**Kick-off: six-axis handling robot for press lines**

Our body-shop customers load and unload presses by hoist and want a robot. We need a floor-mounted six-axis handling robot that takes panels from the press and racks them behind it. Volume is 400 a year.

**Load and motion**
- Carries 260 kg, gripper included, with the tool face 3.1 m from the swing axis.
- The load's centre may lie 300 mm out from the tool face and 150 mm off its axis.
- Swing of at least 320°.
- At least 85°/s on the three main axes and 100°/s on the wrist axes.
- Returns to a taught point within ±0.5 mm.

**Safety**
- With the power off, brakes hold 1.5 times the worst static load.
- Mechanical stops on the three main axes to ISO 10218-1, at rated load and full speed.

**Site**
- Stands within 1.2 × 1.0 m of floor, anchored.
- At most 2.6 t, the limit of the sites' lift trucks.
- Oil mist and scale dust, three shifts.

**Interfaces**
- Tool face: ISO 9409-1-160-6-M10.
- Our existing control cabinet: 400 V servo outputs, 90 V brake outputs, two size 24B plugs at the robot's foot.
- Air at 6 bar through an 8 mm hose.
- The arm carries the customer's valve terminal (390 × 230 × 140 mm, 9 kg, 24 V and field bus) and a 6 kg hose reel.

**Cost**
- €45,000 to make, without the cabinet.

Processes and suppliers are open.

**Design reasoning**

The load sets the arm. With the tool face at 3.1 m and the load's centre 300 mm further out, 260 kg hangs 3.4 m from the swing axis. I set the shoulder 370 mm forward of that axis, so the lever to the shoulder is 3.03 m and the payload alone asks 260 × 9.81 × 3.03 = 7.7 kN m there. The arm's own weight comes on top.

**Keeping the load's moment off the shoulder**

The simple layout puts the elbow drive at the elbow. Then the shoulder drive bears that whole 7.7 kN m, and also lifts the elbow's motor and reducer, about 133 kg. The alternative stands both drives at the shoulder: one leans the lower arm, the other turns a crank that tilts the elbow housing through a link. Crank, link, housing tail and lower arm form a parallelogram. The payload then acts on the shoulder drive as if it hung at the elbow: 260 × 9.81 × 1.01 = 2.6 kN m. I take the link.

Its price is range. Near either end the parallelogram folds flat, so the elbow is held between −58° and +65°. With a lower arm of 1,050 mm at 75° and the forearm 17° below level, the wrist centre reaches 370 + 1,014 + 1,597 + 73 = 3,054 mm. The tool face lies 270 mm further, at 3.32 m.

At full lean I estimate 9.3 kN m on J2, above the 7.0 rated of a sensible drive. Two spring balancers, one on each side of the arm, run from the elbow to a point 270 mm above the shoulder. Each pulls 8.8 kN at full lean on a lever of 0.27 m, together 4.75 kN m, which leaves about 4.6. Each holds two nested springs of opposite hand, so their coils cannot ride into each other.

J3 has no balancer. I estimate 8.7 kN m with the load's centre at its limit, against 9.0 rated. Its 53 N m motor works through 221:1, and 95°/s needs 3,500 rpm, the motor's limit. J2 has the same motor at 171:1.

At J3's 20 kN m peak and full reach, the 520 mm crank stands 156° to the lower arm, so the link pulls with 20 / (0.52 × sin 156°) = 95 kN. It runs midway between the cheeks, about 138 mm from the crank reducer's main bearing. That would be 13 kN m of tilt on a bearing that takes 15, and the cheeks would have to carry it too. A two-row roller bearing, 70 × 110 × 54, therefore joins the hubs of crank and lower arm, so the pull closes between them.

**Three drives through one forearm**

Wrist motors at the wrist would add 3 × 13.5 kg × 9.81 × 1.69 m = 0.67 kN m to J3, which has 0.3 to spare. They go behind the elbow and drive through three concentric tubes of 66.7, 44.5 and 28.6 mm. The tubes float between gears and shafts that have their own bearings, and carry only torque.

J4 and J5 each have a 2:1 spur pair and a 75:1 reducer; J6 has 2:1 and 45:1. The load's centre lies up to √(570² + 150²) = 589 mm from the axes of J4 and J5, which gives 1,503 N m of 1,666 rated and leaves 163 for the head's own weight. J6 sees 260 × 9.81 × 0.15 = 383 N m of 715. On all three axes the gears lie ahead of the reducer, which divides their backlash. Spur teeth and external splines are ground after hardening, and the mitre gears are lapped in pairs.

**Stopping the swing**

J1's motor drives a centre gear 4:1, then a hollow 45:1 reducer with the harness through its middle. I estimate 8.6 kJ in the loaded arm at full reach and 100°/s, and about 9.4 with the load's centre 300 mm out. Rubber would throw the arm back, so a 2 inch steel tube folds: 98 kN over 92 mm takes 9.0 kJ, and the tube is then replaced. That falls short of 9.4, so the controller caps the swing at 90°/s whatever the load, which brings it to 9.4 × 0.9² = 7.6 kJ.

A 130 mm tube on each side of a fixed post, with the 44 mm lug, would use over 300 mm of arc at 326 mm radius, or 53°. That leaves ±153°, short of the 320° asked. So the lug pushes a dog that slides 52 mm either way before it meets a tube, and the swing is ±180° with the stop at 181.3°.

J2 and J3 stop on 56 mm pins of 42CrMo4 with polyurethane sleeves. J3 is the worse case: at one end of its range the crank's lever meets the pin 205 mm out, so the drive's peak puts 20 / 0.205 = 98 kN there. Taken at the sleeve's far end, 68 mm from the cheek, that bends the pin to 98,000 × 68 / 17,240 = 390 MPa.

**Iron, steel and the cost aim**

At 400 a year the large pieces are sand-cast ductile iron. Welded boxes would need fixtures, much welding and stress relief, and still the same machining. Casting also gives hollow boxes where stiffness is needed: 16 mm walls in the turret, 12 in the lower arm, 20 or more in the crank. It asks for at least 1° of draft on the outside, about 3 mm of stock on machined faces, and openings for the cores. The lower arm is one casting with its fork.

The cost aim decides two more things. The reducers are bought with main bearings that also serve as the joints' bearings, so there is no separate slewing ring. The wrist shafts are drawn tube with short splined sleeves welded on, where solid bar would need deep drilling for the outer two.

Gears are 16MnCr5, case hardened. Most covers, the shelf and the reel's post are laser-cut sheet. Motors, reducers, bearings, seals and sockets are bought. O-rings and lip seals keep grease in and dust out, and each reducer's grease outlet lies at the far end from its inlet.

**The harness**

The leads must twist 180° each way. They lie loose and greased for 940 mm between two clamps, through the hollow reducer and an acetal guide: 180 / 0.94 = 191° a metre. Above the turret's rim the crank sweeps the swing axis, so the upper clamp stands beside it on the near cheek's inner wall. The valve terminal sits on a shelf over the elbow, where its weight hardly loads J3. The reel stands on the forearm.

**Building and servicing it**

The base, J1 reducer, table and turret go together first. Lower arm and crank are joined on their bearing and lowered between the cheeks, and the shoulder plates and motors close them in. Elbow, link and balancers follow, then forearm and wrist. The three tubes and their gears go in from behind. The harness is clamped with J1 at its mark. Witness marks on each axis recover zero, and the encoder batteries are reached at the foot.

**What holds and what doesn't**

- Payload and reach: met as far as reach and drives go, with the tool face at 3.32 m, J2 at 4.6 of 7.0 kN m and J3 at 7.9 of 9.0. The castings' fatigue strength is still to be worked out. The wrist centre stops at 3.05 m, so a gripper pointing straight down falls 50 mm short of 3.1. That stays open: if the buyer needs 3.1 m there, the lower arm and link must grow by 50 mm.
- Load centre: not shown yet. J3 stands at about 97% of its rating, and J4 and J5 at 96%, on estimated weights. These must be worked out from the castings, and a larger reducer fitted where they run over.
- Swing: met, 360°.
- Speed: met, 90°/s at the slowest main axis, the capped swing, and 120°/s at the slowest wrist axis, against 85 and 100.
- Repeatability: to be tested.
- Brakes: met. J4 and J5 are tightest: 18 × 150 = 2,700 N m against about 1,600, or 1.7 times. J3 has 70 × 221 = 15.5 kN m against 8.7.
- J1's stop: missed on calculation if the drive still pushes. Its 12 kN m peak adds 12 × 0.092 / 0.326 = 3.4 kJ, making 11.0 against 9.0. A longer or stouter tube must cover that, or the drive must be shown to cut out first. Then it is to be tested at the capped 90°/s. The test must include the load's centre 300 mm out, where the estimate covers the arm's own 7.6 kJ by 18%; at 100°/s the stop would be missed there. The cap still beats the 85°/s asked.
- J2's and J3's stops at full speed: missed on calculation. At 95°/s the load alone, 1.94 m from the elbow, brings ½ × 260 × 3.22² = 1,350 J to J3's. A 10 mm sleeve squeezed by half takes that at 270 kN, which bends the pin to 1,070 MPa, past its yield. J2, at 105°/s with about 0.9 t at the elbow, brings about 1.7 kJ. Neither axis may ship without a crushing stop, stronger than J1's, whose tube J3's drive could fold with its own 98 kN. It must be worked out for the whole arm's energy with the load's centre 300 mm out, and tested, and may cost some range. The polyurethane buffers at the elbow's limits, which J3 meets first at most leans of the arm, must be sized for the same energy.
- Floor: met, 1.02 × 0.80 m of 1.2 × 1.0 over plate and battery box. The loaded arm overhangs its plate, which has holes for six M20 anchors. Their pull in an emergency stop must be worked out before release.
- Mass: met. The budget is 2,040 kg; piece by piece I estimate nearer 2,300 of the 2,600 allowed, to be weighed.
- Tool face, air, valve terminal and reel: met, with six M10 on a 160 mm circle, a union for the 8 mm hose, a shelf for the 390 × 230 mm box and a post for the reel.
- Cabinet: its two size 24B plugs fit. The cabinet's data must still show that its outputs give J2 and J3 their 60 A peaks.
- Oil mist and dust over three shifts: to be tested.
- Cost: not costed; castings and bought drives must be priced against the €45,000. Cast structure, reducer bearings and tube shafts serve it.

Two other weak spots are mine. If the twist gathers in the 580 mm above the foot of the tube through the reducer, it is 310° a metre, more than I would ask of the air hose. If it splits, the gripper can drop its panel, so the hose must outlast full swings at that twist on trial before the first robot is sold, or be changed. The manual tells customers to fit a gripper that holds its panel without air. And one set-up of the elbow housing stands 770 mm tall, so it needs a tall milling machine.

The model doesn't have the crushing stops yet: J2 and J3 still stop on their sleeved pins. It also keeps J1's 9.0 kJ tubes and the untried air hose.

design.py (build123d, millimetres) builds the pieces and their assembly, and ends with product, the parts list, where each made piece names the folder of its shop programs. Its other words: bodies: what moves as one, the first standing still; joins: how the copies of a body hold; joints: a tree, each at 0 in the pose drawn; stops: copies that meet at the end of a range; loops: pins that close a linkage; couples: gears, screws, belts and cables; followers: pushed along until they touch; springs: their two ends; order: each copy with the way it comes from, and how far; show: about six seconds of the product at work; stands: false if it is held, hung or bolted down; mounted: what a wall, door or bench holds; yearly: how many are made in a year; spec: the ratings, loads, sizes and flows of such a product; drives: what moves each axis; tools: tool points with their payload; harnesses: wires and cables with their ends, holds and runs, cut to length. Part 1 of 5:

FILE: design.py
"""Six-axis handling robot with a parallel link: 260 kg at 3.1 m."""

import math
from collections import defaultdict
from functools import cache
from typing import NamedTuple

from build123d import *


# ---------------------------------------------------------------- axes and links
SHOULDER_X, SHOULDER_Z = 370, 950  # J2, from J1 and from the base's underside
ARM_LENGTH = 1050  # J2 to the elbow; also the link
CRANK_LENGTH, CRANK_DROP = 520, 8  # crank and elbow tail, and their angle below the forearm's line
RISE, FOREARM_LENGTH = 250, 1670  # elbow to the forearm's axis, and along it to the wrist centre
FLANGE_X = 270  # wrist centre to the tool face
POSE = dict(J1=50, J2=53, J3=27, J4=98, J5=55, J6=0)  # J2 from upright, J3 below level
POSE["elbow"] = POSE["J3"] - POSE["J2"]
LIMITS = dict(J1=(-180, 180), J2=(-75, 75), J3=(-78, 132), J4=(-360, 360), J5=(-125, 125), J6=(-360, 360), elbow=(-58, 65))
# These are the controller's limits; J1, J2 and J3 have hard stops just beyond them. As in any parallelogram, J2 and J3 limit each other through
# the elbow, which has a buffer just beyond each end. The controller also keeps the wrist off base and floor, and the link off the turret
# when the arm lies back with the forearm raised. The range of each of the two is given over all places of the other

# ---------------------------------------------------------------- shop standards
DRAFT, RIDGE_DRAFT, STOCK = 2, 1.05, 3  # sand castings
SLIP, PRESS, PILOT = 0.03, 0.02, 0.06  # off or on the shaft's diameter
RING_FIT, SEAT_FIT = 0.012, 0.04  # bearing rings: k5 and M7, g6 where they slide on; P7 in the link. Ball bearings have C3 clearance
# A dowel beside another or a spigot is a diamond pin, with its lands across the line between them. Dowels are pressed into one piece; the other is reamed for a slip fit,
# and goes on with its holes up to 0.13 nearer or further apart
DIAMOND_LAND, DIAMOND_WAIST = 0.125, 0.6  # of the pin's diameter
DIAMOND_PINS = {10: (24, 15), 12: (30, 18), 16: (32, 20)}  # length, and the counterbore in which the two pieces shut in its collar
DIAMOND_COLLAR, DIAMOND_SINK = 2, 2.2
CORD, GLAND_DEPTH, GLAND_WIDTH = 2, 1.5, 2.8  # O-rings are squeezed by a quarter and fill three quarters of their glands
LEAD = 1  # lead-in of milled seats
PITCH = {3: 0.5, 4: 0.7, 5: 0.8, 6: 1, 8: 1.25, 10: 1.5, 12: 1.75, 16: 2, 20: 2.5}
CLEAR = {3: 3.4, 4: 4.5, 5: 5.5, 6: 6.6, 8: 9, 10: 11, 12: 13.5, 16: 17.5, 20: 22}
HEAD = {3: (5.5, 2.5), 4: (7, 3), 5: (8.5, 4), 6: (10, 5), 8: (13, 6), 10: (16, 8), 12: (18, 10), 16: (24, 14), 20: (30, 17)}  # ISO 4762: head, key
COUNTERBORE = {6: 11, 8: 15, 10: 18, 12: 20, 16: 26, 20: 33}
# The rings of the wrist shafts' bearings, which have the light fits, are set with retaining compound
# Socket screws are of class 12.9. Every screw, stud and plug is set with thread locker, which also seals those that go through into grease
DRILL_POINT, JIG_DRILL_POINT = 140, 118
LOW = (Align.CENTER, Align.CENTER, Align.MIN)
SIDES = (-1, 1)


# ---------------------------------------------------------------- machined features
# "way" is where the face looks, "level" its coordinate; points give the other two coordinates in the order x, y, z.
class Holes(NamedTuple):
    way: str
    level: float
    points: list
    d: float
    depth: float
    kind: str = "drill"  # or "tap", "ream"
    blind: bool = False
    sink: tuple = (0, 0)  # counterbore or spot face: diameter, depth
    passage: float = 0  # the tapping drill goes on so far


class Seat(NamedTuple):
    way: str
    level: float
    at: tuple
    d: float
    depth: float
    open: float = 0  # the hole that is there before
    fit: bool = False  # H7
    lead_in: float = LEAD


class Facing(NamedTuple):
    way: str
    level: float
    at: tuple
    size: object  # a diameter, or two sides
    stock: float = 2 * STOCK
    open: float = 0


class Pocket(NamedTuple):
    way: str
    level: float  # of its floor
    at: tuple
    size: tuple
    depth: float
    corner: float = 10


class Spigot(NamedTuple):
    way: str
    level: float  # of its end
    d: float
    length: float
    root: float = 2.286


class BackFacing(NamedTuple):
    """The back of a flange, cut round the tube behind it."""
    way: str
    level: float
    outer: float
    inner: float
    stock: float = 12


class Turned(NamedTuple):
    """Steps along z from start: (diameter, up to z). leads: the edges, as (diameter, z), that have a larger chamfer."""
    start: float
    outside: list
    inside: list = ()
    edge: float = 0.5
    leads: dict = {}


def tapped(way, level, points, size, depth, blind=True):
    return Holes(way, level, points, size, depth, "tap", blind)


def clear(way, level, points, size, depth, sunk=0, spot=None):
    return Holes(way, level, points, CLEAR[size], depth, sink=(spot or COUNTERBORE[size], sunk) if sunk else (0, 0))


def reamed(way, level, points, d, depth, blind=True):
    return Holes(way, level, points, d, depth, "ream", blind)


def dowel_seats(way, level, points, d, depth, play=-PRESS):
    """Reamed holes; the last is sunk for a diamond pin's collar."""
    *plain, last = (reamed(way, level, [p], d + play, depth) for p in points)
    return [*plain, last._replace(sink=(DIAMOND_PINS[d][1], DIAMOND_SINK))]


def grease_port(way, level, points, length):
    return Holes(way, level, points, 6, 9, "tap", True, passage=length)


def gland(way, level, at=(0, 0), bore=114):
    """For an O-ring between two faces, which lies against the wall."""
    return Seat(way, level, at, bore + 2 * CORD, GLAND_DEPTH, open=86)


def sealed(seat):
    """The seat, with an O-ring's gland at its mouth."""
    return [seat._replace(d=round(seat.d + 2 * GLAND_WIDTH, 1), depth=GLAND_DEPTH, fit=False),
            seat._replace(level=seat.level - GLAND_DEPTH * sum(normal(seat.way)), depth=seat.depth - GLAND_DEPTH, lead_in=0.4)]


def pilot_drill(holes):
    """Diameter and depth of the drill that goes first."""
    if holes.kind == "tap":
        return round(holes.d - PITCH[holes.d] + 0.01, 1), holes.passage or holes.depth + 3 * PITCH[holes.d] * holes.blind
    if holes.kind == "ream":
        return round(holes.d) - (0.2 if holes.d < 13 else 0.5), holes.depth + 2 * holes.blind
    return holes.d, holes.depth


def polar(radius, angle, at=(0, 0)):
    return at[0] + radius * math.cos(math.radians(angle)), at[1] + radius * math.sin(math.radians(angle))


def ring(count, circle, start=None, at=(0, 0)):
    return [polar(circle / 2, (180 / count if start is None else start) + 360 * k / count, at) for k in range(count)]


def corners(a, b, at=(0, 0)):
    return [(at[0] + i * a / 2, at[1] + j * b / 2) for i, j in ((1, 1), (-1, 1), (-1, -1), (1, -1))]


def both(points):
    """The points and their mirror images in the second coordinate."""
    return [(u, side * v) for side in SIDES for u, v in points]


def spot(way, level, point=(0, 0)):
    xyz = list(point)
    xyz.insert("XYZ".index(way[-1]), level)
    return Vector(*xyz)


def normal(way):
    return spot(way, -1 if way[0] == "-" else 1)


def face_plane(way, level, point=(0, 0)):
    return Plane(spot(way, level, point), x_dir=spot(way, 0, (1, 0)), z_dir=normal(way))


def side_way(side, axis="Y"):
    return ("+" if side > 0 else "-") + axis


# ---------------------------------------------------------------- sketches and bodies
def outline(points):
    """A face with these corners; a third number rounds the corner."""
    ends = []
    for before, here, after in zip([points[-1], *points], points, [*points[1:], points[0]]):
        p = Vector(*here[:2])
        if len(here) < 3:
            ends.append((p,))
            continue
        a, b = (Vector(*before[:2]) - p).normalized(), (Vector(*after[:2]) - p).normalized()
        half = math.radians(a.get_angle(b)) / 2
        leg = here[2] / math.tan(half)
        ends.append((p + a * leg, p + (a + b).normalized() * here[2] * (1 / math.sin(half) - 1), p + b * leg))
    edges = []
    for here, after in zip(ends, [*ends[1:], ends[0]]):
        if len(here) == 3:
            edges.append(Edge.make_three_point_arc(*here))
        if (here[-1] - after[0]).length > 1e-6:
            edges.append(Edge.make_line(here[-1], after[0]))
    face = Face(Wire(edges))
    return face if face.normal_at().Z > 0 else outline(points[::-1])


def oblong(a, b, radius, at=(0, 0)):
    return outline([(*p, radius) for p in corners(a, b, at)])


def disc(d, at=(0, 0)):
    return Face(Wire.make_circle(d / 2, Plane(origin=(*at, 0))))


def egg(r0, r1, apart):
    """Two circles on the x axis and their tangents."""
    angle, far = math.degrees(math.acos((r0 - r1) / apart)), (apart, 0)
    a, b, c, d = polar(r0, angle), polar(r0, -angle), polar(r1, -angle, far), polar(r1, angle, far)
    return Face(Wire([Edge.make_three_point_arc(a, (-r0, 0), b), Edge.make_line(b, c), Edge.make_three_point_arc(c, (apart + r1, 0), d), Edge.make_line(d, a)]))


def prism(face, axis, start, end, taper=0, edge=0):
    """The face swept along an axis; edge rounds the far end."""
    plane = {"X": Plane.YZ, "Y": Plane.XZ, "Z": Plane.XY}[axis]
    face, run = face.moved(Location(spot(axis, start)) * plane.location), spot(axis, end - start)
    solid = Solid.extrude(face, run)
    if taper:
        walls = [f for f in solid.faces() if abs(f.normal_at().dot(run.normalized())) < 0.5]
        solid = solid.draft(walls, Plane(spot(axis, start), z_dir=run), taper)
    return solid.fillet(edge, solid.faces().sort_by(Axis((0, 0, 0), run))[-1].edges()) if edge else solid


def spun(axis, points, at=(0, 0)):
    """A body of revolution; points are (radius, level) or (radius, level, rounding), from the axis to the axis."""
    half = outline(points).moved(Plane.XZ.location)
    return Solid.revolve(half, 360, Axis.Z).moved(face_plane("+" + axis, 0, at).location)


def rod(axis, d, start, end, at=(0, 0), taper=0):
    return spun(axis, [(0, start), (d / 2, start), (d / 2 - abs(end - start) * math.tan(math.radians(taper)), end), (0, end)], at)


def swell(start, end, radius):
    """A round bar with ball ends; sunk into a casting's skin, it leaves a low rib that runs out."""
    start, run = Vector(start), Vector(end) - Vector(start)
    bar = spun("Z", [(0, -radius), (radius, -radius, radius), (radius, run.length + radius, radius), (0, run.length + radius)])
    return bar.moved(Plane(start, x_dir=run.cross(Vector(0, 1, 0)), z_dir=run).location)


def rim(steps, start, edge, sign, leads=()):
    """The points (radius, z) of a stepped outside (sign 1) or inside (-1), with its edges broken."""
    points = []
    for k, (d, end) in enumerate(steps):
        r = d / 2
        for z, into, other in ((start, 1, k - 1), (end, -1, k + 1)):
            drop = sign * (r - steps[other][0] / 2) if 0 <= other < len(steps) else r
            cut = min(leads[d, z] if (d, z) in leads else edge, drop, r)
            points += [(r - sign * cut, z), (r, z + into * cut)][::into] if cut > 0 else [(r, z)]
        start = end
    return [p for p, q in zip(points, [*points[1:], None]) if q is None or math.dist(p, q) > 1e-6]


def half_section(piece):
    outer = rim(piece.outside, piece.start, piece.edge, 1, piece.leads)
    inner = rim(piece.inside or [(0, outer[-1][1])], piece.start, piece.edge, -1, piece.leads)
    return outline(outer + inner[::-1]).moved(Plane.XZ.location)


def section(row, along, pull, parting):
    """A rounded rectangle across the axis, drafted both ways from the parting."""
    level, a0, a1, b0, b1, r0, r1 = row
    across = ({"X", "Y", "Z"} - {along, pull}).pop()
    lean, arcs = math.radians(DRAFT), []
    for a, b, r, i, j in ((a1, b1, r1, 1, 1), (a0, b1, r0, -1, 1), (a0, b0, r0, -1, -1), (a1, b0, r1, 1, -1)):
        centre = a - i * (r + (abs(b - parting) - r) * math.sin(lean)) / math.cos(lean), b - j * r
        points = [(a, parting)] + [(centre[0] + i * u, centre[1] + j * v) for u, v in (polar(r, t) for t in (DRAFT, 45, 90))]
        arcs.append([spot(along, level) + spot(across, u) + spot(pull, v) for u, v in points])
    edges = []
    for rising, falling in (arcs[:2], arcs[2:]):
        edges += [Edge.make_line(*rising[:2]), Edge.make_three_point_arc(*rising[1:]), Edge.make_line(rising[3], falling[3]),
                  Edge.make_three_point_arc(*falling[:0:-1]), Edge.make_line(*falling[1::-1])]
    return Wire(edges)


def even(rows, level_ends, count=17):
    """Rows at even steps, on curves that pass through the given ones and never overshoot."""
    rates = [[(v - u) / (b[0] - a[0]) for u, v in zip(a, b)] for a, b in zip(rows, rows[1:])]
    first, last = ([1] + [0] * 6 if level else rate for level, rate in zip(level_ends, (rates[0], rates[-1])))
    slopes = [first, *([2 * p * q / (p + q) if p * q > 0 else 0 for p, q in zip(a, b)] for a, b in zip(rates, rates[1:])), last]
    out = []
    for i in range(count):
        x = rows[0][0] + (rows[-1][0] - rows[0][0]) * i / (count - 1)
        k = max(k for k in range(len(rows) - 1) if rows[k][0] <= x)
        h = rows[k + 1][0] - rows[k][0]
        t = (x - rows[k][0]) / h
        out.append([(1 + 2 * t) * (1 - t) ** 2 * a + t * (1 - t) ** 2 * h * p + t * t * (3 - 2 * t) * b + t * t * (t - 1) * h * q
                    for a, b, p, q in zip(rows[k], rows[k + 1], slopes[k], slopes[k + 1])])
    return out


def ridge(way, level, pull="Y", parting=0, reach=900, thickness=20):
    """What is taken off a face that stands along the pull, to draft it from the parting."""
    out, up = normal(way), normal("+" + pull)
    top, fall, across = spot(way, level) + up * parting, reach * math.tan(math.radians(RIDGE_DRAFT)), out.cross(up) * reach
    points = [top, top + up * reach - out * fall, top + up * reach + out * thickness, top - up * reach + out * thickness, top - up * reach - out * fall]
    return Solid.extrude(Face(Wire.make_polygon([p - across for p in points])), across * 2)


def flow(rows, along="X", pull="Y", parting=0, ends=(None, None), wall=0):
    """A cast body lofted through rows (level, from and to across, from and to along the pull, one or two corner radii).
    An end is cut square, closed by a "barrel" about the pull or drafted as a "ridge". With wall: the room inside."""
    rows = [(r[0], r[1] + wall, r[2] - wall, r[3] + wall, r[4] - wall, max(r[5] - wall, 6), max(r[-1] - wall, 6)) for r in rows]
    laid = even(rows, [end == "barrel" for end in ends]) if len(rows) > 2 else rows
    solid = Solid.make_loft([section(row, along, pull, parting) for row in laid])
    for side, end, row in zip(SIDES, ends, (rows[0], rows[-1])):
        if end == "ridge":
            solid = solid.cut(ridge(side_way(side, along), row[0] - side * 0.5, pull, parting)).solid()
        elif end == "barrel":
            radius, lean = (row[2] - row[1]) / 2, math.tan(math.radians(DRAFT))
            across = ({"X", "Y", "Z"} - {along, pull}).pop()
            half = outline([(0, row[3]), (radius - lean * (parting - row[3]), row[3], row[5]), (radius, parting), (radius - lean * (row[4] - parting), row[4], row[5]), (0, row[4])])
            centre, axis = spot(along, row[0]) + spot(across, row[1] + radius), spot(pull, 1)
            start = spot(along, side).cross(axis)
            barrel = Solid.revolve(half.moved(Plane(centre, x_dir=start, z_dir=start.cross(axis)).location), 180, Axis(centre, axis))
            skin = [f for body in (solid, barrel) for f in body.faces() if not all(abs(Vector(v).dot(spot(along, 1)) - row[0]) < 1e-3 for v in (*f.vertices(), f.center()))]
            solid = Solid(Shell(Face.sew_faces(skin)[0])).fix()
    return solid


def cutters(feature, point=DRILL_POINT):
    """The metal that a feature takes away."""
    if isinstance(feature, Holes):
        d, depth = pilot_drill(feature)
        points = [(0, 0), (feature.sink[0] / 2, 0), (feature.sink[0] / 2, -feature.sink[1])] if feature.sink[1] else [(0, 0)]
        wide = depth if feature.kind == "ream" and point == JIG_DRILL_POINT else feature.depth  # in the jig a reamer goes to the bottom
        points += [(feature.d / 2, -feature.sink[1]), (feature.d / 2, -wide)]
        if depth > feature.depth:
            points += [(d / 2, -z) for z in sorted({wide, depth})]
        points += [(0, -depth - feature.blind * d / 2 / math.tan(math.radians(point / 2)))]
        tool = spun("Z", points)
        return [tool.moved(face_plane(feature.way, feature.level, p).location) for p in feature.points]
    if isinstance(feature, BackFacing):
        tool = Solid.revolve(outline(corners((feature.outer - feature.inner) / 2, feature.stock, ((feature.outer + feature.inner) / 4, -feature.stock / 2))).moved(Plane.XZ.location), 360, Axis.Z)
        return [tool.moved(face_plane(feature.way, feature.level).location)]
    if isinstance(feature, Spigot):
        r, out, foot = feature.d / 2, feature.d / 2 + 16, -feature.length
        tool = Solid.revolve(outline([(r - LEAD, 0), (r, -LEAD), (r, foot, feature.root), (out, foot), (out, 0)]).moved(Plane.XZ.location), 360, Axis.Z)
        return [tool.moved(face_plane(feature.way, feature.level).location)]
    if isinstance(feature, Pocket):
        tool = prism(oblong(*feature.size, feature.corner), "Z", 0, feature.depth)
    elif isinstance(feature, Seat):
        r = feature.d / 2
        tool = spun("Z", [(0, 0), *([(r + feature.lead_in, 0), (r, -feature.lead_in)] if feature.fit and feature.lead_in else [(r, 0)]), (r, -feature.depth), (0, -feature.depth)])
    elif isinstance(feature.size, tuple):
        tool = prism(outline(corners(*feature.size)), "Z", 0, feature.stock)
    else:
        tool = rod("Z", feature.size, 0, feature.stock)
    return [tool.moved(face_plane(feature.way, feature.level, feature.at).location)]


def machine(*features, point=DRILL_POINT):
    """Cuts the features from the part being built."""
    for kind in (Facing, BackFacing, Pocket, Spigot, Seat, Holes):
        for way in sorted({feature.way for feature in features if isinstance(feature, kind)}):
            add([tool for feature in features if isinstance(feature, kind) and feature.way == way for tool in cutters(feature, point)], mode=Mode.SUBTRACT)


def jig_drill(feature, at):
    """Cuts one feature at each of these places."""
    add([cutters(feature, JIG_DRILL_POINT)[0].moved(place) for place in at], mode=Mode.SUBTRACT)


def mark_place(way, level, point):
    return face_plane(way, level, point).location


# With an axis at zero, a pair of witness marks lines up across its joint: they find the motor's turn again when an encoder has lost count
MARK = Holes("+Z", 1, [(0, 0)], 3, 2.5, blind=True)
SHOULDER_MARK = -20  # above level, at J2 and J3

# ================================================================ interfaces of the bought drives
BIG_FLANGE, BIG_PILOT, BIG_SHAFT, BIG_SHAFT_LENGTH, BIG_CIRCLE = 174, 114.3, 35, 79, 200
SMALL_FLANGE, SMALL_PILOT, SMALL_SHAFT, SMALL_SHAFT_LENGTH, SMALL_CIRCLE = 130, 110, 24, 55, 145
MOTOR_SPIGOT = 5
J1_CARRIER, J1_PILOT, J1_CARRIER_BOLTS, J1_CASE_BOLTS = 380, 440, ring(12, 310), ring(24, 544)
J2_CARRIER_BOLTS = ring(24, 250)  # J3's too; they hold 45 kN m, and the hubs' rings 36 and 46: over twice each drive's peak
HUB_PILOT, HUB_FLANGE, HUB_BOLTS = {-1: 340, 1: 382}, {-1: 395, 1: 430}, {-1: ring(24, 368), 1: ring(28, 406)}  # J2 on the near side, J3 on the far
J4_CARRIER, J4_PILOT, J4_CARRIER_BOLTS, J4_CASE_BOLTS = 176, 200, ring(8, 140), ring(12, 226)
J5_PILOT, J5_CARRIER, J5_CARRIER_BOLTS, J5_CASE_BOLTS = 200, 170, ring(12, 130), ring(16, 220)  # at a friction of 0.15 either ring holds 6300 N m
J6_PILOT, J6_CARRIER, J6_CARRIER_BOLTS, J6_CASE_BOLTS = 154, 142, ring(6, 123), ring(8, 174)  # and these 2100 and 2500 N m

# ================================================================ base
PLATE, PLATE_CORNER, PLATE_CHAMFER = (1000, 800, 31.75), 10, 1.5
BASE_TOP, DECK_Z, DECK_THICKNESS, FOOT_TOP = 185, 150, 36, 36
PANEL_X, PANEL_Z, PANEL_WINDOW = -470, 90, (340, 116)  # connector box
TUBE_D, TUBE_SEAT = 100, 96
CHANNEL_TOP, PASSAGE_TOP, CLAMP_PITCH = 154, 106, 56
# J1's hard stop: the table's lug slides a dog along its channel, which lets it go 181.3 degrees either way. There the dog meets a tube that folds up
# at 98 kN and takes 9 kJ in 92 mm; at full reach and 90 degrees a second the arm brings up to 7.6. The tube is renewed afterwards
STOP_X, STOP_SEAT, STOP_TOP, STOP_BLOCK, BOX_WIDTH = -326, 205, 269, (140, 480), 490
DOG_FOOT, DOG_NOSE, DOG_PLAY, DOG_TRAVEL = (76, 100, 19.6), (52, 44, 117), 0.4, 52
CRUSH_D, CRUSH_WALL, CRUSH_LENGTH, KEEPER_THICKNESS = 50.8, 3.175, 130, 12.7  # 2 inch tube
POST_Y, CRUSH_Z = DOG_NOSE[1] / 2 + DOG_TRAVEL + CRUSH_LENGTH, STOP_SEAT + KEEPER_THICKNESS + CRUSH_D / 2
CRUSH_SCREW = 12  # from the post; the first fold starts at its hole
KEEPER_BOLTS = [(side * 54, y) for side in SIDES for y in range(-168, 169, 84)]
EYE_FACE, EYE_BOSSES = 322, [(y, 78) for y in (-245, -135, 135, 245)]  # for the transport eyes
J1_MARK_TURN = Rot(0, 0, -38)
BASE_MARK = J1_MARK_TURN * mark_place("+Z", STOP_TOP, (-350, 0))
FOOT_BOLTS = both([(360, 170), (360, 270), (-270, 270), (-360, 270)])
PANEL_BOLTS = corners(364, 100, (0, PANEL_Z))
EYE_FACINGS = [Facing("+X", EYE_FACE, (side * 190, 80), (190, 80)) for side in SIDES]
EYE_RECESSES = Holes("+X", EYE_FACE, EYE_BOSSES, 44, 13, blind=True)
BASE_SIDE_HOLES = [tapped("-X", PANEL_X, PANEL_BOLTS, 6, 14), tapped("+X", EYE_FACE, EYE_BOSSES, 20, 46)]
PANEL_FACING = Facing("-X", PANEL_X, (0, PANEL_Z), (BOX_WIDTH, 182))
POST_FACINGS = [Facing(side_way(-side), side * POST_Y, (STOP_X, STOP_SEAT + 35), (STOP_BLOCK[0], 70)) for side in SIDES]
DOG_CHANNEL = Pocket("+Z", STOP_SEAT - DOG_FOOT[2] - DOG_PLAY, (STOP_X, 0), (DOG_FOOT[0] + DOG_PLAY, 2 * POST_Y), DOG_FOOT[2] + DOG_PLAY)
FOOT_HOLES = clear("+Z", FOOT_TOP + 1, FOOT_BOLTS, 20, FOOT_TOP + 1, sunk=4, spot=40)
DECK_GLAND = gland("+Z", DECK_Z)
BASE_CUTS = [
    Facing("-Z", 0, (-38, 0), (890, 640)),
    Facing("+Z", BASE_TOP, (0, 0), 470, open=360),
    Seat("+Z", BASE_TOP, (0, 0), J1_CARRIER, BASE_TOP - DECK_Z, open=86, fit=True),
    DECK_GLAND, Seat("+Z", DECK_Z - GLAND_DEPTH, (0, 0), TUBE_SEAT, DECK_THICKNESS, open=86, fit=True),
    tapped("+Z", DECK_Z, J1_CARRIER_BOLTS, 16, DECK_THICKNESS, blind=False),
    FOOT_HOLES,
    *[Facing("+Z", STOP_TOP, (STOP_X, side * (POST_Y + 15)), (STOP_BLOCK[0], 50)) for side in SIDES],
    Pocket("+Z", STOP_SEAT, (STOP_X, 0), (STOP_BLOCK[0] + 22, 2 * POST_Y), STOCK + 1), DOG_CHANNEL,
    tapped("+Z", STOP_SEAT, [(STOP_X + x, y) for x, y in KEEPER_BOLTS], 12, 25),
]


@cache
def base_skin():
    half = [(290, 70, 40), (400, 115, 30), (400, 315, 45), (190, 315, 60), (110, 268, 80), (-130, 268, 80), (-220, 315, 60), (-400, 315, 45)]
    with BuildPart() as skin:
        add(prism(outline(half + [(x, -y, r) for x, y, r in half[::-1]]), "Z", -STOCK, FOOT_TOP, DRAFT, 6))
        add(spun("Z", [(0, 20), (262, 20), (256, 128, 30), (222, BASE_TOP + STOCK), (0, BASE_TOP + STOCK)]))
        add(prism(oblong(400, BOX_WIDTH, 12, (PANEL_X + 194.5, 0)), "Z", -STOCK, 172, 1.2, 5))
        for side in SIDES:
            add(prism(oblong(203, 208, 26, (216, side * 190)), "Z", -STOCK, 122, 3, 16))
            rib = Solid.make_loft([oblong(long, wide, 7, (200 + long / 2, 0)).outer_wire().moved(Pos(0, 0, z)) for long, wide, z in ((150, 34, 30), (40, 22, 135))])
            add(rib.rotate(Axis.Z, side * 126))
        for y, z in EYE_BOSSES:
            boss = prism(outline([(y - 37, 10), (y + 37, 10), (y + 34, z + 35, 34), (y - 34, z + 35, 34)]), "X", EYE_FACE - 30, EYE_FACE + 2 * STOCK)
            add(boss.cut(ridge("+X", EYE_FACE + STOCK + 1, "Z", FOOT_TOP)))
        add(prism(oblong(*STOP_BLOCK, 8, (STOP_X, 0)), "Z", CHANNEL_TOP, STOP_TOP + STOCK, 1.2))
        add(prism(oblong(STOP_BLOCK[0] + 30, 2 * POST_Y - 4, 8, (STOP_X, 0)), "Z", STOP_TOP + STOCK, STOP_SEAT + STOCK, 1.5), mode=Mode.SUBTRACT)
        add(prism(oblong(DOG_FOOT[0] - 5, 2 * POST_Y - 10, 10, (STOP_X, 0)), "Z", STOP_SEAT + STOCK, DOG_CHANNEL.level + STOCK, DRAFT), mode=Mode.SUBTRACT)
    return skin.part


@cache
def base_room():
    """Bell, cable channel and reducer pocket"""
    under = DECK_Z - DECK_THICKNESS
    with BuildPart() as room:
        add(prism(oblong(360, BOX_WIDTH - 38, 20, (PANEL_X + 202, 0)), "Z", -STOCK, CHANNEL_TOP, 0, 8))
        add(rod("Z", 524, -10, 200), mode=Mode.SUBTRACT)
        add([prism(oblong(124, 166, 16, (200, side * 190)), "Z", -STOCK, 102, 0, 10) for side in SIDES])
        add(spun("Z", [(0, -STOCK), (244, -STOCK), (238, under, 30), (44, under), (44, DECK_Z + STOCK), (186, DECK_Z + STOCK), (186, BASE_TOP + STOCK), (0, BASE_TOP + STOCK)]))
        add(prism(oblong(150, 200, 20, (-230, 0)), "Z", -STOCK, PASSAGE_TOP, 0, 12))
        add(prism(oblong(*PANEL_WINDOW, 14, (0, PANEL_Z)), "X", PANEL_X - 14, PANEL_X + 50))
    return room.part


@cache
def make_base():
    with BuildPart() as part:
        add(base_skin())
        add(base_room(), mode=Mode.SUBTRACT)
        machine(*BASE_CUTS, PANEL_FACING, *POST_FACINGS, *EYE_FACINGS)
        machine(*BASE_SIDE_HOLES, point=JIG_DRILL_POINT)
        machine(EYE_RECESSES, point=JIG_DRILL_POINT)
        jig_drill(MARK, [BASE_MARK])
    return part.part


CRUSH_HOLE = clear("+X", CRUSH_D / 2, [(0, CRUSH_SCREW)], 6, CRUSH_D)


@cache
def make_stop_dog():
    with BuildPart() as part:
        Box(*DOG_FOOT, align=LOW)
        Box(*DOG_NOSE, align=LOW)
    return part.part


@cache
def make_crush_tube():
    return turned_piece(Turned(0, [(CRUSH_D, CRUSH_LENGTH)], [(CRUSH_D - 2 * CRUSH_WALL, CRUSH_LENGTH)], 0), CRUSH_HOLE)


# ================================================================ table
TABLE_BOTTOM, TABLE_FLANGE_TOP, TABLE_TOP, TABLE_RIBS = 278, 306, 385, 12
J1_MODULE, J1_PINION_TEETH, J1_GEAR_TEETH = 4, 19, 76
J1_MOTOR_ANGLE, J1_MOTOR_Z = 77, 416  # in a well of the far cheek, beside the crank's sweep
J1_MOTOR = polar(J1_MODULE * (J1_PINION_TEETH + J1_GEAR_TEETH) / 2, J1_MOTOR_ANGLE)
# The centre gear's bearing is tight on the gear. Its outer ring, whose load stands still, slides into the table's H7 seat and floats there
CENTRE_BEARING_Z, CENTRE_SEAT_DEPTH = 347, 16.5
TURRET_BOLTS = both([polar(230, a) for a in (30, 39, 141, 150)])
TURRET_DOWELS = ring(2, 460, 128)
TABLE_NIPPLE, TABLE_MARK = (164, 0), J1_MARK_TURN * mark_place("-X", -293, (0, TABLE_BOTTOM + 6))
TABLE_LUG_REACH, TABLE_LUG_WIDTH, TABLE_LUG_TOP = 346, 44, 345  # meets the stop dog
SEAT_SIZE, SEAT_CORNER, SEAT_THICKNESS = 176, 28, J1_MOTOR_Z - TABLE_TOP  # the J1 motor's seat is dowelled to the table, which also bears the centre gear
SEAT_BOLTS, SEAT_DOWELS = [(side * x, y) for side in SIDES for x, y in ((74, 20), (40, -70))], [(side * 74, -25) for side in SIDES]
SEAT_HOLES, J1_MOTOR_SEAT = clear("+Z", SEAT_THICKNESS, SEAT_BOLTS, 10, SEAT_THICKNESS, sunk=11), Seat("+Z", SEAT_THICKNESS, (0, 0), BIG_PILOT, MOTOR_SPIGOT + 3, open=100, fit=True)
MOTOR_SEAT_CUTS = [*sealed(J1_MOTOR_SEAT), SEAT_HOLES, tapped("+Z", SEAT_THICKNESS, ring(4, BIG_CIRCLE), 12, 20), reamed("+Z", SEAT_THICKNESS, SEAT_DOWELS, 10 + SLIP, SEAT_THICKNESS, blind=False)]
J1_CASE_SEAT, TABLE_GLAND = Seat("-Z", TABLE_BOTTOM, (0, 0), J1_PILOT, 19, open=404, fit=True), gland("+Z", TABLE_TOP, J1_MOTOR)
TABLE_HOLES = clear("+Z", TABLE_FLANGE_TOP + 6, J1_CASE_BOLTS, 12, TABLE_FLANGE_TOP + 6 - TABLE_BOTTOM, sunk=9, spot=22)
TABLE_CUTS = [
    Facing("-Z", TABLE_BOTTOM, (0, 0), 590, open=400),
    *sealed(J1_CASE_SEAT),
    Seat("-Z", CENTRE_BEARING_Z - 4, (0, 0), 196, 4, open=90),
    Seat("-Z", CENTRE_BEARING_Z, (0, 0), 150, CENTRE_SEAT_DEPTH, open=90, fit=True),
    Seat("-Z", CENTRE_BEARING_Z + CENTRE_SEAT_DEPTH, (0, 0), 140, 1.5, open=90),
    Facing("+Z", TABLE_TOP, (0, 0), 520),
    Seat("+Z", TABLE_TOP, (0, 0), 120, 12, open=90, fit=True),
    Seat("+Z", TABLE_TOP - 12, (0, 0), 106, 9, open=90),
    TABLE_GLAND,
    tapped("+Z", TABLE_TOP, TURRET_BOLTS, 20, 38),
    *dowel_seats("+Z", TABLE_TOP, TURRET_DOWELS, 16, 24),
    tapped("+Z", TABLE_TOP, [TABLE_NIPPLE], 6, 32, blind=False),
    tapped("+Z", TABLE_TOP, [(J1_MOTOR[0] + x, J1_MOTOR[1] + y) for x, y in SEAT_BOLTS], 10, 19),
    *dowel_seats("+Z", TABLE_TOP, [(J1_MOTOR[0] + x, J1_MOTOR[1] + y) for x, y in SEAT_DOWELS], 10, 12),
    TABLE_HOLES,
]


@cache
def table_skin():
    low, top = TABLE_BOTTOM - STOCK, TABLE_TOP + STOCK
    with BuildPart() as skin:
        add(spun("Z", [(0, low), (293, low), (292, TABLE_FLANGE_TOP, 4), (257, TABLE_FLANGE_TOP, 6), (254, top), (0, top)]))
        rib = prism(oblong(48, 26, 10, (263, 0)), "Z", TABLE_FLANGE_TOP - 2, TABLE_TOP - 4, DRAFT, 4)
        with PolarLocations(0, TABLE_RIBS, 15):
            add(rib)
        add(prism(oblong(110, TABLE_LUG_WIDTH, 4, (TABLE_LUG_REACH - 55, 0)), "Z", low, TABLE_LUG_TOP, 1.2))
        add(prism(oblong(120, 204, 12, (278, 0)), "Z", top + 1, TABLE_TOP - 16, 3), mode=Mode.SUBTRACT)  # relief for the crank
    return skin.part


@cache
def table_room():
    """The J1 gear room"""
    low, top, boss = TABLE_BOTTOM - STOCK, TABLE_TOP + STOCK, CENTRE_BEARING_Z - STOCK
    with BuildPart() as room:
        add(spun("Z", [(0, low), (206, low), (203, 353, 8), (96, 353), (90, boss), (46, boss), (46, top), (0, top)]))
        add(rod("Z", 94, TABLE_BOTTOM + 17, top, J1_MOTOR))
    return room.part


@cache
def make_table():
    with BuildPart() as part:
        add(table_skin())
        add(table_room(), mode=Mode.SUBTRACT)
        machine(*TABLE_CUTS)
        jig_drill(MARK, [TABLE_MARK])
    return part.part


def motor_seat_outline():
    return (oblong(SEAT_SIZE, SEAT_SIZE, SEAT_CORNER) - disc(102)).face()


@cache
def make_motor_seat():
    with BuildPart() as part:
        extrude(motor_seat_outline(), SEAT_THICKNESS)
        machine(*MOTOR_SEAT_CUTS)
    return part.part


# ================================================================ turret
SHOULDER = (SHOULDER_X, SHOULDER_Z)
CHEEK_IN, CHEEK_OUT, CHEEK_SEAT, CHEEK_PAD, CHEEK_RADIUS = 180, 290, 206, 293, 215
TURRET_FLOOR, TURRET_WALL, FRONT_X, FRONT_TOP = 415, 16, 556, 680
# z, rear, front, near, far, rear radius, front radius
TURRET_ROWS = [(378.7, -300, 460, -312, 312, 300, 240), (435, -302, 520, -312, 312, 300, 170), (495, -268, 564, -305, 305, 280, 110),
               (565, -165, 573, -295, 295, 190, 70), (700, -5, 581, -CHEEK_OUT, CHEEK_OUT, 90, 42), (850, 122, 584, -CHEEK_OUT, CHEEK_OUT, 36, 26),
               (SHOULDER_Z, SHOULDER_X - CHEEK_RADIUS, SHOULDER_X + CHEEK_RADIUS, -CHEEK_OUT, CHEEK_OUT, 20, 20)]
CROWN_Z = SHOULDER_Z + 218  # the pad on top of each cheek
# The ring of M16 grips with 300 kN, or 50 kN m; twice J3's peak and the link's 95 kN together ask 256 kN of it. Dowels keep the axis' zero
CHEEK_BORE, CHEEK_RECESS, CHEEK_CIRCLE = 300, 374, 336
CHEEK_BOLTS, CHEEK_DOWELS = ring(20, CHEEK_CIRCLE), ring(2, CHEEK_CIRCLE, 0)
GUARD_BOLTS = [(SHOULDER_X + side * 105, SHOULDER_Z + 192) for side in SIDES]
BRACKET_Y, BRACKET_BOLTS = 235, corners(150, 40)
WINDOW_COVER, WINDOW_COVER_SIZE, CABLE_WINDOW, TIE_BRIDGE = (195, 585), (180, 170), (-60, 27), (10, 130)
WINDOW_PAD, WINDOW_BOLTS = 313, [(-70, -70), (74, -70), (74, 70)]
FRONT_COVER, FRONT_COVER_SIZE, FRONT_BOLTS = (0, 580), (290, 164), corners(262, 136)
STOP_RADIUS, STOP_ANGLE, STOP_D, STOP_SLEEVE = 268, {-1: 270, 1: 307}, 56, (76, 60)
STOP_AT = {side: polar(STOP_RADIUS, STOP_ANGLE[side], SHOULDER) for side in SIDES}
FLOOR_WINDOWS, REAR_CLAMP = [oblong(310, 194, 40, (295, 0)), disc(150, (0, -10))], (-205, 0)
WELL, RIM_Z, WEB, WEB_REAR = SEAT_SIZE + 8, 500, 14, -140
WELL_FRONT = J1_MOTOR[0] + WELL / 2
WEB_WINDOWS = {-1: [((110, 120), (0, 425)), ((110, 70), (400, 475))], 1: [((110, 70), (400, 475))]}
SKIRT_LIP, SKIRT_BOSS_Y, SKIRT_BOSSES = 5, 319, [(80 + end * x, z) for end in SIDES for x, z in ((133, 426), (98, 450))]
SKIRT_HOLES = [tapped(side_way(side), side * SKIRT_BOSS_Y, SKIRT_BOSSES, 12, 32, blind=False) for side in SIDES]  # for brackets
TURRET_MARKS = [mark_place("+X", SHOULDER_X + 208, (side * (CHEEK_IN + 10), SHOULDER_Z + 208 * math.tan(math.radians(SHOULDER_MARK)))) for side in SIDES]
FLOOR_HOLES = tapped("+Z", TURRET_FLOOR, ring(2, CLAMP_PITCH, 0, REAR_CLAMP), 6, 16)
# The crank sweeps J1's axis above the rim. A guide on the near web leads the harness up beside it, to the clamp that ends J1's twist; a second holds the branches
CABLE_GUIDE_AT, CABLE_GUIDE_PITCH, PEG_PITCH = (-10, 510), 76, 44
PEG_HOLES = Holes("+Y", -CHEEK_IN, ring(2, PEG_PITCH, 0, CABLE_GUIDE_AT), 8, WEB)
WEB_CLAMPS = {"riser": ((20, 660), 0), "branch": ((110, 505), 45)}  # place, and lean from upright
WEB_HOLES = tapped("+Y", -CHEEK_IN, ring(2, CABLE_GUIDE_PITCH, 0, CABLE_GUIDE_AT) + [p for at, lean in WEB_CLAMPS.values() for p in ring(2, CLAMP_PITCH, -lean, at)], 6, WEB, blind=False)
TURRET_HOLES = clear("+Z", TURRET_FLOOR, TURRET_BOLTS, 20, TURRET_FLOOR - TABLE_TOP)
# The jig cuts a cone for each of these screws, in which a turned washer beds all over
TURRET_CONES, CONE_WASHER_TOP = Holes("+Z", TURRET_FLOOR, TURRET_BOLTS, 35, 2, blind=True), 7


def on_cover(side, x, z):
    """From a window cover's middle to the cheek; the far cover is turned end for end."""
    return WINDOW_COVER[0] - side * x, WINDOW_COVER[1] + z


# The turret is milled lying on each cheek in turn. Its sole and crowns are cut with the side of a disc cutter, and their holes come from a jig
SOLE = {side: Facing("-Z", TABLE_TOP, (95, side * 159), (810, 322), stock=7) for side in SIDES}
CROWNS = {side: Facing("+Z", CROWN_Z, (SHOULDER_X, side * 238), (290, 124)) for side in SIDES}
TURRET_JIG_HOLES = [reamed("-Z", TABLE_TOP, TURRET_DOWELS, 16 + SLIP, 18), TURRET_HOLES, FLOOR_HOLES, WEB_HOLES, PEG_HOLES, *SKIRT_HOLES,
                    tapped("+X", FRONT_X, [(y, FRONT_COVER[1] + z) for y, z in FRONT_BOLTS], 6, 20, blind=False),
                    tapped("+Z", CROWN_Z, both([(SHOULDER_X + x, BRACKET_Y + y) for x, y in BRACKET_BOLTS]), 12, 24)]
TURRET_CUTS = [*SOLE.values(), *CROWNS.values()]
for side in SIDES:
    way = side_way(side)
    TURRET_CUTS += [
        Facing(way, side * CHEEK_PAD, (SHOULDER_X, SHOULDER_Z + 177), (290, 110)),
        Facing(way, side * WINDOW_PAD, WINDOW_COVER, (200, 190)),
        Seat(way, side * (CHEEK_PAD + 1), SHOULDER, CHEEK_RECESS, CHEEK_PAD + 1 - CHEEK_SEAT, open=CHEEK_BORE - 10, fit=True, lead_in=0),
        Seat(way, side * CHEEK_SEAT, SHOULDER, CHEEK_BORE, CHEEK_SEAT - CHEEK_IN + 1, open=CHEEK_BORE - 10, fit=True),
        tapped(way, side * CHEEK_SEAT, [(SHOULDER_X + x, SHOULDER_Z + z) for x, z in CHEEK_BOLTS], 16, CHEEK_SEAT - CHEEK_IN, blind=False),
        reamed(way, side * CHEEK_SEAT, [(SHOULDER_X + x, SHOULDER_Z + z) for z, x in CHEEK_DOWELS], 12 - PRESS, 15),
        tapped(way, side * CHEEK_PAD, GUARD_BOLTS, 12, 22),
        tapped(way, side * WINDOW_PAD, [on_cover(side, *p) for p in WINDOW_BOLTS], 6, 12),
        Seat(way, side * (CHEEK_OUT + 1), STOP_AT[side], STOP_D, CHEEK_OUT + 2 - CHEEK_IN, fit=True, lead_in=0),
    ]


@cache
def turret_skin():
    with BuildPart() as skin:
        add(flow(TURRET_ROWS, "Z", ends=("ridge", "barrel")))
        add(flow([(SHOULDER_Z + z, SHOULDER_X - 140, SHOULDER_X + 140, -CHEEK_PAD - STOCK, CHEEK_PAD + STOCK, 8) for z in (128, 226.5)], "Z", ends=("ridge", "ridge")))
        _, rear, front, near, far, *radii = TURRET_ROWS[0]
        add(flow([(z, rear - SKIRT_LIP, front + SKIRT_LIP, near - SKIRT_LIP, far + SKIRT_LIP, *radii) for z in (TURRET_ROWS[0][0], 408)], "Z", ends=("ridge", "ridge")))
        for side in SIDES:
            add(prism(oblong(194, 184, 14, WINDOW_COVER), "Y", side * 262, side * (WINDOW_PAD + STOCK), 4))
            add([rod("Y", 40, side * 296, side * SKIRT_BOSS_Y, at, 12) for at in SKIRT_BOSSES])
    return skin.part


def turret_webs():
    """Inner walls make a box of each cheek; the far one turns in ahead of the J1 motor. The cores and the harness pass their windows"""
    near = outline([(WEB_REAR, 370), (600, 370), (600, 900), (-300, 900), (-300, 490), (WEB_REAR, 490, 25)]).cut(*(oblong(*size, 30, at) for size, at in WEB_WINDOWS[-1]))
    far = outline([(WELL_FRONT, 370), (600, 370), (600, 900), (WELL_FRONT, 900)]).cut(*(oblong(*size, 30, at) for size, at in WEB_WINDOWS[1]))
    rear = outline([(CHEEK_IN, 370), (250, 370), (250, 480, 25), (330, 480), (330, 900), (CHEEK_IN, 900)])
    return [prism(face.face(), "Y", side * CHEEK_IN, side * (CHEEK_IN + WEB)) for side, face in zip(SIDES, (near, far))] + [prism(rear, "X", WELL_FRONT - 30, WELL_FRONT + WEB)]

@cache
def turret_room():
    """The channel between the cheeks, their hollows, the motor's well and the windows."""
    channel = outline([(-380, RIM_Z), (400, RIM_Z), (400, FRONT_TOP), (640, FRONT_TOP), (640, 1240), (60, 1240), (-380, 620)])
    with BuildPart() as room:
        add(flow(TURRET_ROWS, "Z", wall=TURRET_WALL))
        add(prism(outline([(-400, TURRET_FLOOR), (FRONT_X - 20, TURRET_FLOOR), (FRONT_X - 20, 870), (-400, 870)]), "Y", -400, 400), mode=Mode.INTERSECT)
        add(rod("Y", 2 * CHEEK_RADIUS - 16, -320, 320, SHOULDER), mode=Mode.SUBTRACT)
        for side, angle in STOP_ANGLE.items():
            boss = disc(STOP_D + 40, (STOP_RADIUS, 0)) + oblong(70, 32, 2, (STOP_RADIUS - 50, 0))
            add(prism(boss.face().moved(Pos(*SHOULDER) * Rot(0, 0, angle)), "Y", side * CHEEK_IN, side * 320), mode=Mode.SUBTRACT)
        for web in turret_webs():
            add(web, mode=Mode.SUBTRACT)
        add(prism(channel, "Y", -CHEEK_IN, CHEEK_IN))
        add([prism(window, "Z", TABLE_TOP - 40, TURRET_FLOOR + 10) for window in FLOOR_WINDOWS])
        add(prism(oblong(WELL, WELL, 16, J1_MOTOR), "Z", TABLE_TOP - 40, RIM_Z))
        add(prism(oblong(460, WELL, 16, (WELL_FRONT - 230, J1_MOTOR[1])), "Z", RIM_Z, 900))
        add(prism(outline([(-200, RIM_Z), (-60, RIM_Z, 80), (WELL_FRONT, 816), (WELL_FRONT, 900), (-200, 900)]), "Y", J1_MOTOR[1] + 45, 330))
        add(prism(oblong(220, 100, 25, FRONT_COVER), "X", FRONT_X - 40, FRONT_X + 10))
        add(prism(oblong(FRONT_COVER_SIZE[0] + 8, FRONT_COVER_SIZE[1] + 8, 12, FRONT_COVER), "X", FRONT_X, FRONT_X + 60))
        for side in SIDES:
            seat, bore, recess = side * (CHEEK_SEAT + STOCK), CHEEK_BORE / 2 - 4, CHEEK_RECESS / 2 - 4
            add(spun("Y", [(0, side * 170), (bore, side * 170), (bore, seat), (recess, seat), (recess - 3, side * 340), (0, side * 340)], SHOULDER))
            add(prism(oblong(150, 100, 48, on_cover(side, *CABLE_WINDOW)), "Y", side * 220, side * 350, 1.5))
            add(rod("Y", STOP_D - 10, side * (CHEEK_IN - 10), side * 320, STOP_AT[side]))
    return room.solids().sort_by(SortBy.VOLUME)[-1]  # the nook above the far stop's boss stays solid


@cache
def make_turret():
    with BuildPart() as part:
        add(turret_skin())
        add(turret_room(), mode=Mode.SUBTRACT)
        machine(*TURRET_CUTS)
        machine(*TURRET_JIG_HOLES, point=JIG_DRILL_POINT)
        machine(TURRET_CONES, point=JIG_DRILL_POINT)
        jig_drill(MARK, TURRET_MARKS)
    return part.part


def cone_washer_rims():
    """Outside and bore, from the turret's floor."""
    bore, edge = CLEAR[20] / 2, TURRET_CONES.d / 2 - 0.5
    cone = [(r, round((r - TURRET_CONES.d / 2) / math.tan(math.radians(JIG_DRILL_POINT / 2)) - TURRET_CONES.depth, 3)) for r in (bore + 1, edge)]
    return [*cone, (edge, CONE_WASHER_TOP - 0.5), (edge - 0.5, CONE_WASHER_TOP)], rim([(2 * bore, CONE_WASHER_TOP)], cone[0][1], 0.5, -1)


@cache
def make_cone_washer():
    outer, inner = cone_washer_rims()
    with BuildPart() as part:
        revolve(outline(outer + inner[::-1]).moved(Plane.XZ.location), Axis.Z)
    return part.part


CABLE_GUIDE_WIDTH, CABLE_GUIDE_HEIGHT, CABLE_GUIDE_LENGTH, CABLE_GUIDE_MOUTH = 96, 76, 24, 10
CABLE_GUIDE_BORE = Seat("+Z", CABLE_GUIDE_LENGTH, (0, 0), 50, CABLE_GUIDE_LENGTH)
CABLE_GUIDE_HOLES = clear("+Y", CABLE_GUIDE_HEIGHT / 2, ring(2, CABLE_GUIDE_PITCH, 0, (0, CABLE_GUIDE_LENGTH / 2)), 6, CABLE_GUIDE_HEIGHT, sunk=32)
PEG_D, PEG_LENGTH, PEGS = PEG_HOLES.d - 0.4, 5, ring(2, PEG_PITCH, 0, (0, CABLE_GUIDE_LENGTH / 2))


def cable_guide_outline(foot=0):
    x, y = CABLE_GUIDE_WIDTH / 2, CABLE_GUIDE_HEIGHT / 2
    return outline([(x, y, 3), (-x, y, 3), (-x, -y - foot), (x, -y - foot)])


@cache
def make_cable_guide():
    """The loose leads slide and turn in its bore; two pegs locate it on the web."""
    with BuildPart() as part:
        extrude(cable_guide_outline(), CABLE_GUIDE_LENGTH)
        machine(CABLE_GUIDE_BORE)
        fillet(part.edges().filter_by(GeomType.CIRCLE).group_by(SortBy.RADIUS)[-1], CABLE_GUIDE_MOUTH)
        machine(CABLE_GUIDE_HOLES)
        add([rod("Y", PEG_D, -CABLE_GUIDE_HEIGHT / 2, -CABLE_GUIDE_HEIGHT / 2 - PEG_LENGTH, at) for at in PEGS])
        chamfer(part.edges().group_by(Axis.Y)[0], LEAD)
    return part.part


# ================================================================ lower arm and crank: each has a cup for its reducer
HUB_RADIUS, CRANK_RADIUS, HUB_IN, HUB_OUT, HUB_SEAT, HUB_FLOOR, HUB_SKIRT = 222, 227, 35, 174, 120, 54, {-1: 402, 1: 434}
LUG_REACH, LUG_WIDTH, LUG_LEAD = 288, 60, 15.5  # stop lugs, and their angle from the pin at the end of the range
ARM_PARTING, ARM_WALL, PRONG_IN, PRONG_OUT, FORK_FLOOR = -100, 12, 146, 200, 865
# x, front, rear, near, far, corner radius
ARM_ROWS = [(0, -HUB_RADIUS, HUB_RADIUS, -HUB_OUT, -HUB_IN, 14), (110, -218, 212, -HUB_OUT, -HUB_IN, 14), (215, -205, 168, -HUB_OUT, -HUB_IN, 24),
            (340, -193, 118, -HUB_OUT, 50, 42), (500, -186, 102, -HUB_OUT, 145, 52), (720, -184, 98, -184, 184, 52),
            (880, -166, 108, -194, 194, 38), (ARM_LENGTH, -122, 122, -196, 196, 16)]
TRUNNION_SEAT, TRUNNION_CIRCLE, AXLE_SHIM = 100, 170, 0.91
TRUNNION_BOLTS = ring(6, TRUNNION_CIRCLE)
GROMMET_HOLE, FORK_GROMMET, ARM_WINDOW = 64, (0, -95), (305, -20)
HUB_CLAMP_X, HUB_CLAMP_Y = HUB_RADIUS + 10, -20  # a key reaches its screws past the crank's hub
ARM_CLAMP, ARM_CLAMP_Y, ARM_CLAMP_TURN = (415, 35), 132, 35
# Two buffers on the arm's back keep the parallelogram from folding flat: one meets the link's upper eye, the other, on a pad, the crank
BUFFER_PAD, BUFFER_STUD = Pos(397, ARM_PARTING, 133.5) * Rot(0, -20, 0), tapped("+Z", 0.2, [(0, 0)], 10, 18)
ARM_BUFFERS = [Pos(573, 0, 96.5) * Rot(-DRAFT, 1.4, 0), BUFFER_PAD * Rot(-RIDGE_DRAFT, 0, 0) * Pos(0, 39, 0)]
ARM_RIB = (290, -111, 42), (800, -121, -36), 70
HUB_BEARING, HUB_BEARING_Y = (70, 110, 54), -21
ARM_SPIGOT = Spigot("+Y", HUB_BEARING_Y + HUB_BEARING[2] - 1, HUB_BEARING[0] - RING_FIT, HUB_BEARING[2] + 2)
CRANK_BOSS = HUB_BEARING[1] + 36
ARM_THREAD = tapped("-Y", -HUB_OUT - 1, [(136, -167)], 12, 20)  # for a bracket
HUB_SEATS = {side: Seat(side_way(side), side * HUB_SEAT, (0, 0), HUB_PILOT[side], 20, open=HUB_PILOT[side] - 14, fit=True) for side in SIDES}
# Grease goes in at the shoulder plate, through the reducer into the cup, and out at the hub's rim
HUB_OUTLETS = {side: grease_port(side_way(side, "X"), side * radius, [(side * 72, 0)], 27) for side, radius in zip(SIDES, (HUB_RADIUS, CRANK_RADIUS))}
ARM_MARK = Rot(0, 90 - SHOULDER_MARK, 0) * mark_place("+X", HUB_RADIUS - 2, (18 - HUB_OUT, 0))
CRANK_MARK = Rot(0, CRANK_DROP - SHOULDER_MARK, 0) * mark_place("+X", CRANK_RADIUS - 2.5, (HUB_OUT - 18, 0))


def hub_cuts(side):
    way, seat = side_way(side), HUB_SEATS[side]
    return [Seat(way, side * (HUB_OUT + 2), (0, 0), HUB_SKIRT[side], HUB_OUT + 2 - HUB_SEAT, open=seat.open), *sealed(seat), tapped(way, side * HUB_SEAT, HUB_BOLTS[side], 12, 26)]


def hub_room(side):
    seat, out, neck, skirt = side * (HUB_SEAT + STOCK), side * (HUB_OUT + 45), HUB_PILOT[side] / 2 - 5, HUB_SKIRT[side] / 2 - 4
    belly = abs(HUB_OUTLETS[side].level) - 22
    return spun("Y", [(0, side * HUB_FLOOR), (neck, side * HUB_FLOOR), (belly, side * 64, 4), (belly, side * 80, 4), (neck, side * 82), (neck, seat), (skirt, seat), (skirt - 3, out), (0, out)])


def hub_lug(angle, side, parting):
    near, far = sorted((side * 42, side * 160))
    lug = flow([(x, -LUG_WIDTH / 2, LUG_WIDTH / 2, near, far, 8) for x in (HUB_RADIUS - 14, LUG_REACH - LUG_WIDTH / 2)], parting=parting, ends=(None, "barrel"))
    return lug.rotate(Axis.Y, -angle)


ARM_CUTS = hub_cuts(-1) + [
    ARM_THREAD,
    tapped("+Y", HUB_CLAMP_Y, both([(HUB_CLAMP_X, CLAMP_PITCH / 2)]), 6, 14),
    tapped("+Y", ARM_CLAMP_Y, [polar(side * CLAMP_PITCH / 2, -ARM_CLAMP_TURN, ARM_CLAMP) for side in SIDES], 6, 16),
    Facing("+Y", ARM_SPIGOT.level, (0, 0), ARM_SPIGOT.d + 14), ARM_SPIGOT,
]
for side in SIDES:
    way, face = side_way(side), side * (PRONG_OUT - AXLE_SHIM)
    ARM_CUTS += [Facing(way, face, (ARM_LENGTH, 0), 222),
                 Seat(way, face, (ARM_LENGTH, 0), TRUNNION_SEAT, PRONG_OUT - PRONG_IN, open=86, fit=True),
                 tapped(way, face, [(ARM_LENGTH + x, z) for x, z in TRUNNION_BOLTS], 10, 22)]


@cache
def lower_arm_skin():
    with BuildPart() as skin:
        add(flow(ARM_ROWS, parting=ARM_PARTING, ends=("barrel", "barrel")))
        for side, lean in zip(SIDES, LIMITS["J2"]):
            add(rod("Y", 216, side * 170, side * (PRONG_OUT + STOCK), (ARM_LENGTH, 0), DRAFT))
            add(hub_lug(STOP_ANGLE[-1] - 90 + lean + side * LUG_LEAD, -1, ARM_PARTING))
        add(swell(*ARM_RIB))
        r, end, foot = ARM_SPIGOT.d / 2 + STOCK, ARM_SPIGOT.level + STOCK, ARM_SPIGOT.level - ARM_SPIGOT.length
        add(spun("Y", [(0, -HUB_IN - 1), (180, -HUB_IN - 1), (r + 10, foot - 1), (r + 8, foot + STOCK), (r + 2, foot + STOCK), (r, end), (0, end)]))
        add(prism(oblong(38, 86, 8, (HUB_CLAMP_X, 0)), "Y", -HUB_IN - 4, HUB_CLAMP_Y, 5))
        add(flow([(z, -28, 28, -14, 66, 8) for z in (-44, 0.5)], "Z", ends=(None, "ridge")).moved(BUFFER_PAD))
        add(prism(oblong(90, 44, 12).moved(Pos(*ARM_CLAMP) * Rot(0, 0, -ARM_CLAMP_TURN)), "Y", 40, ARM_CLAMP_Y, 4))
    return skin.part


def fork_gap(grown=0):
    shape = outline([(FORK_FLOOR - grown, -230), (1220, -230), (1220, 170), (690 - 2 * grown, 170), (FORK_FLOOR - grown, 46 - grown / 2, 20)])
    return prism(shape, "Y", -PRONG_IN - grown * 4, PRONG_IN + grown * 4)


@cache
def lower_arm_room():
    """Hollow beam, cable windows and fork"""
    with BuildPart() as room:
        add(flow(ARM_ROWS[1:-1], parting=ARM_PARTING, wall=ARM_WALL))
        add(rod("Y", 2 * HUB_RADIUS + 10, -220, 220), mode=Mode.SUBTRACT)
        add(fork_gap(20), mode=Mode.SUBTRACT)
        add(fork_gap())
        add(rod("X", GROMMET_HOLE, FORK_FLOOR - 40, FORK_FLOOR + 10, FORK_GROMMET))
        add(prism(oblong(110, 100, 45, ARM_WINDOW), "Y", -70, 150, 1.5))
        add(hub_room(-1))
        for side in SIDES:
            add(rod("Y", 94, side * 130, side * 240, (ARM_LENGTH, 0), 1.5))
    return room.part


@cache
def make_lower_arm():
    with BuildPart() as part:
        add(lower_arm_skin())
        add(lower_arm_room(), mode=Mode.SUBTRACT)
        machine(*ARM_CUTS, HUB_OUTLETS[-1])
        jig_drill(BUFFER_STUD, ARM_BUFFERS)
        jig_drill(MARK, [ARM_MARK])
    return part.part


EAR_IN, EAR_OUT, EAR_RADIUS, PIN_SEAT, PIN_BOLTS = 44, 74, 62, 60, ring(4, 80)
CRANK_PARTING = 56
# The crank points to -x. x, lower edge, upper edge, near, far, corner radius
CRANK_ROWS = [(-CRANK_LENGTH, -EAR_RADIUS, EAR_RADIUS, -72, 72, 10), (-440, -84, 56, -72, 78, 14), (-370, -108, 44, -58, 98, 18), (-300, -126, 46, -6, 124, 18),
              (-235, -136, 62, 34, 146, 18), (-150, -136, 120, 39, 156, 14)]
# The lever is hollow from the second row on. Its near wall is thicker where it bends toward the fork and the link's gap opens the box
CRANK_WALL, CRANK_NEAR_WALLS = 20, (30, 38, 36, 20, 20)


def fork_cuts(at):
    return [Facing("-Y", -EAR_OUT, (at[0] + 10, at[1]), 126), Facing("+Y", EAR_OUT, at, 84),
            *[Seat(side_way(side), side * EAR_OUT, at, PIN_SEAT, EAR_OUT - EAR_IN + 1, open=46, fit=True) for side in SIDES],
            tapped("-Y", -EAR_OUT, [(at[0] + x, at[1] + z) for x, z in PIN_BOLTS], 8, 16)]


def fork_pads(at):
    return [prism(egg(51, 26, 44).moved(Pos(*at)), "Y", -60, -EAR_OUT - STOCK, DRAFT), rod("Y", 78, 60, EAR_OUT + STOCK, at, DRAFT)]


def fork_cores(at):
    return [rod("Y", 53, side * 30, side * 105, at, 1.5) for side in SIDES]


CRANK_CUTS = hub_cuts(1) + fork_cuts((-CRANK_LENGTH, 0)) + [
    Facing("-Y", HUB_BEARING_Y + 1, (0, 0), CRANK_BOSS + 4, open=96),
    Seat("-Y", HUB_BEARING_Y + 1, (0, 0), HUB_BEARING[1] - SEAT_FIT, HUB_BEARING[2] - 1, open=88, fit=True),
]
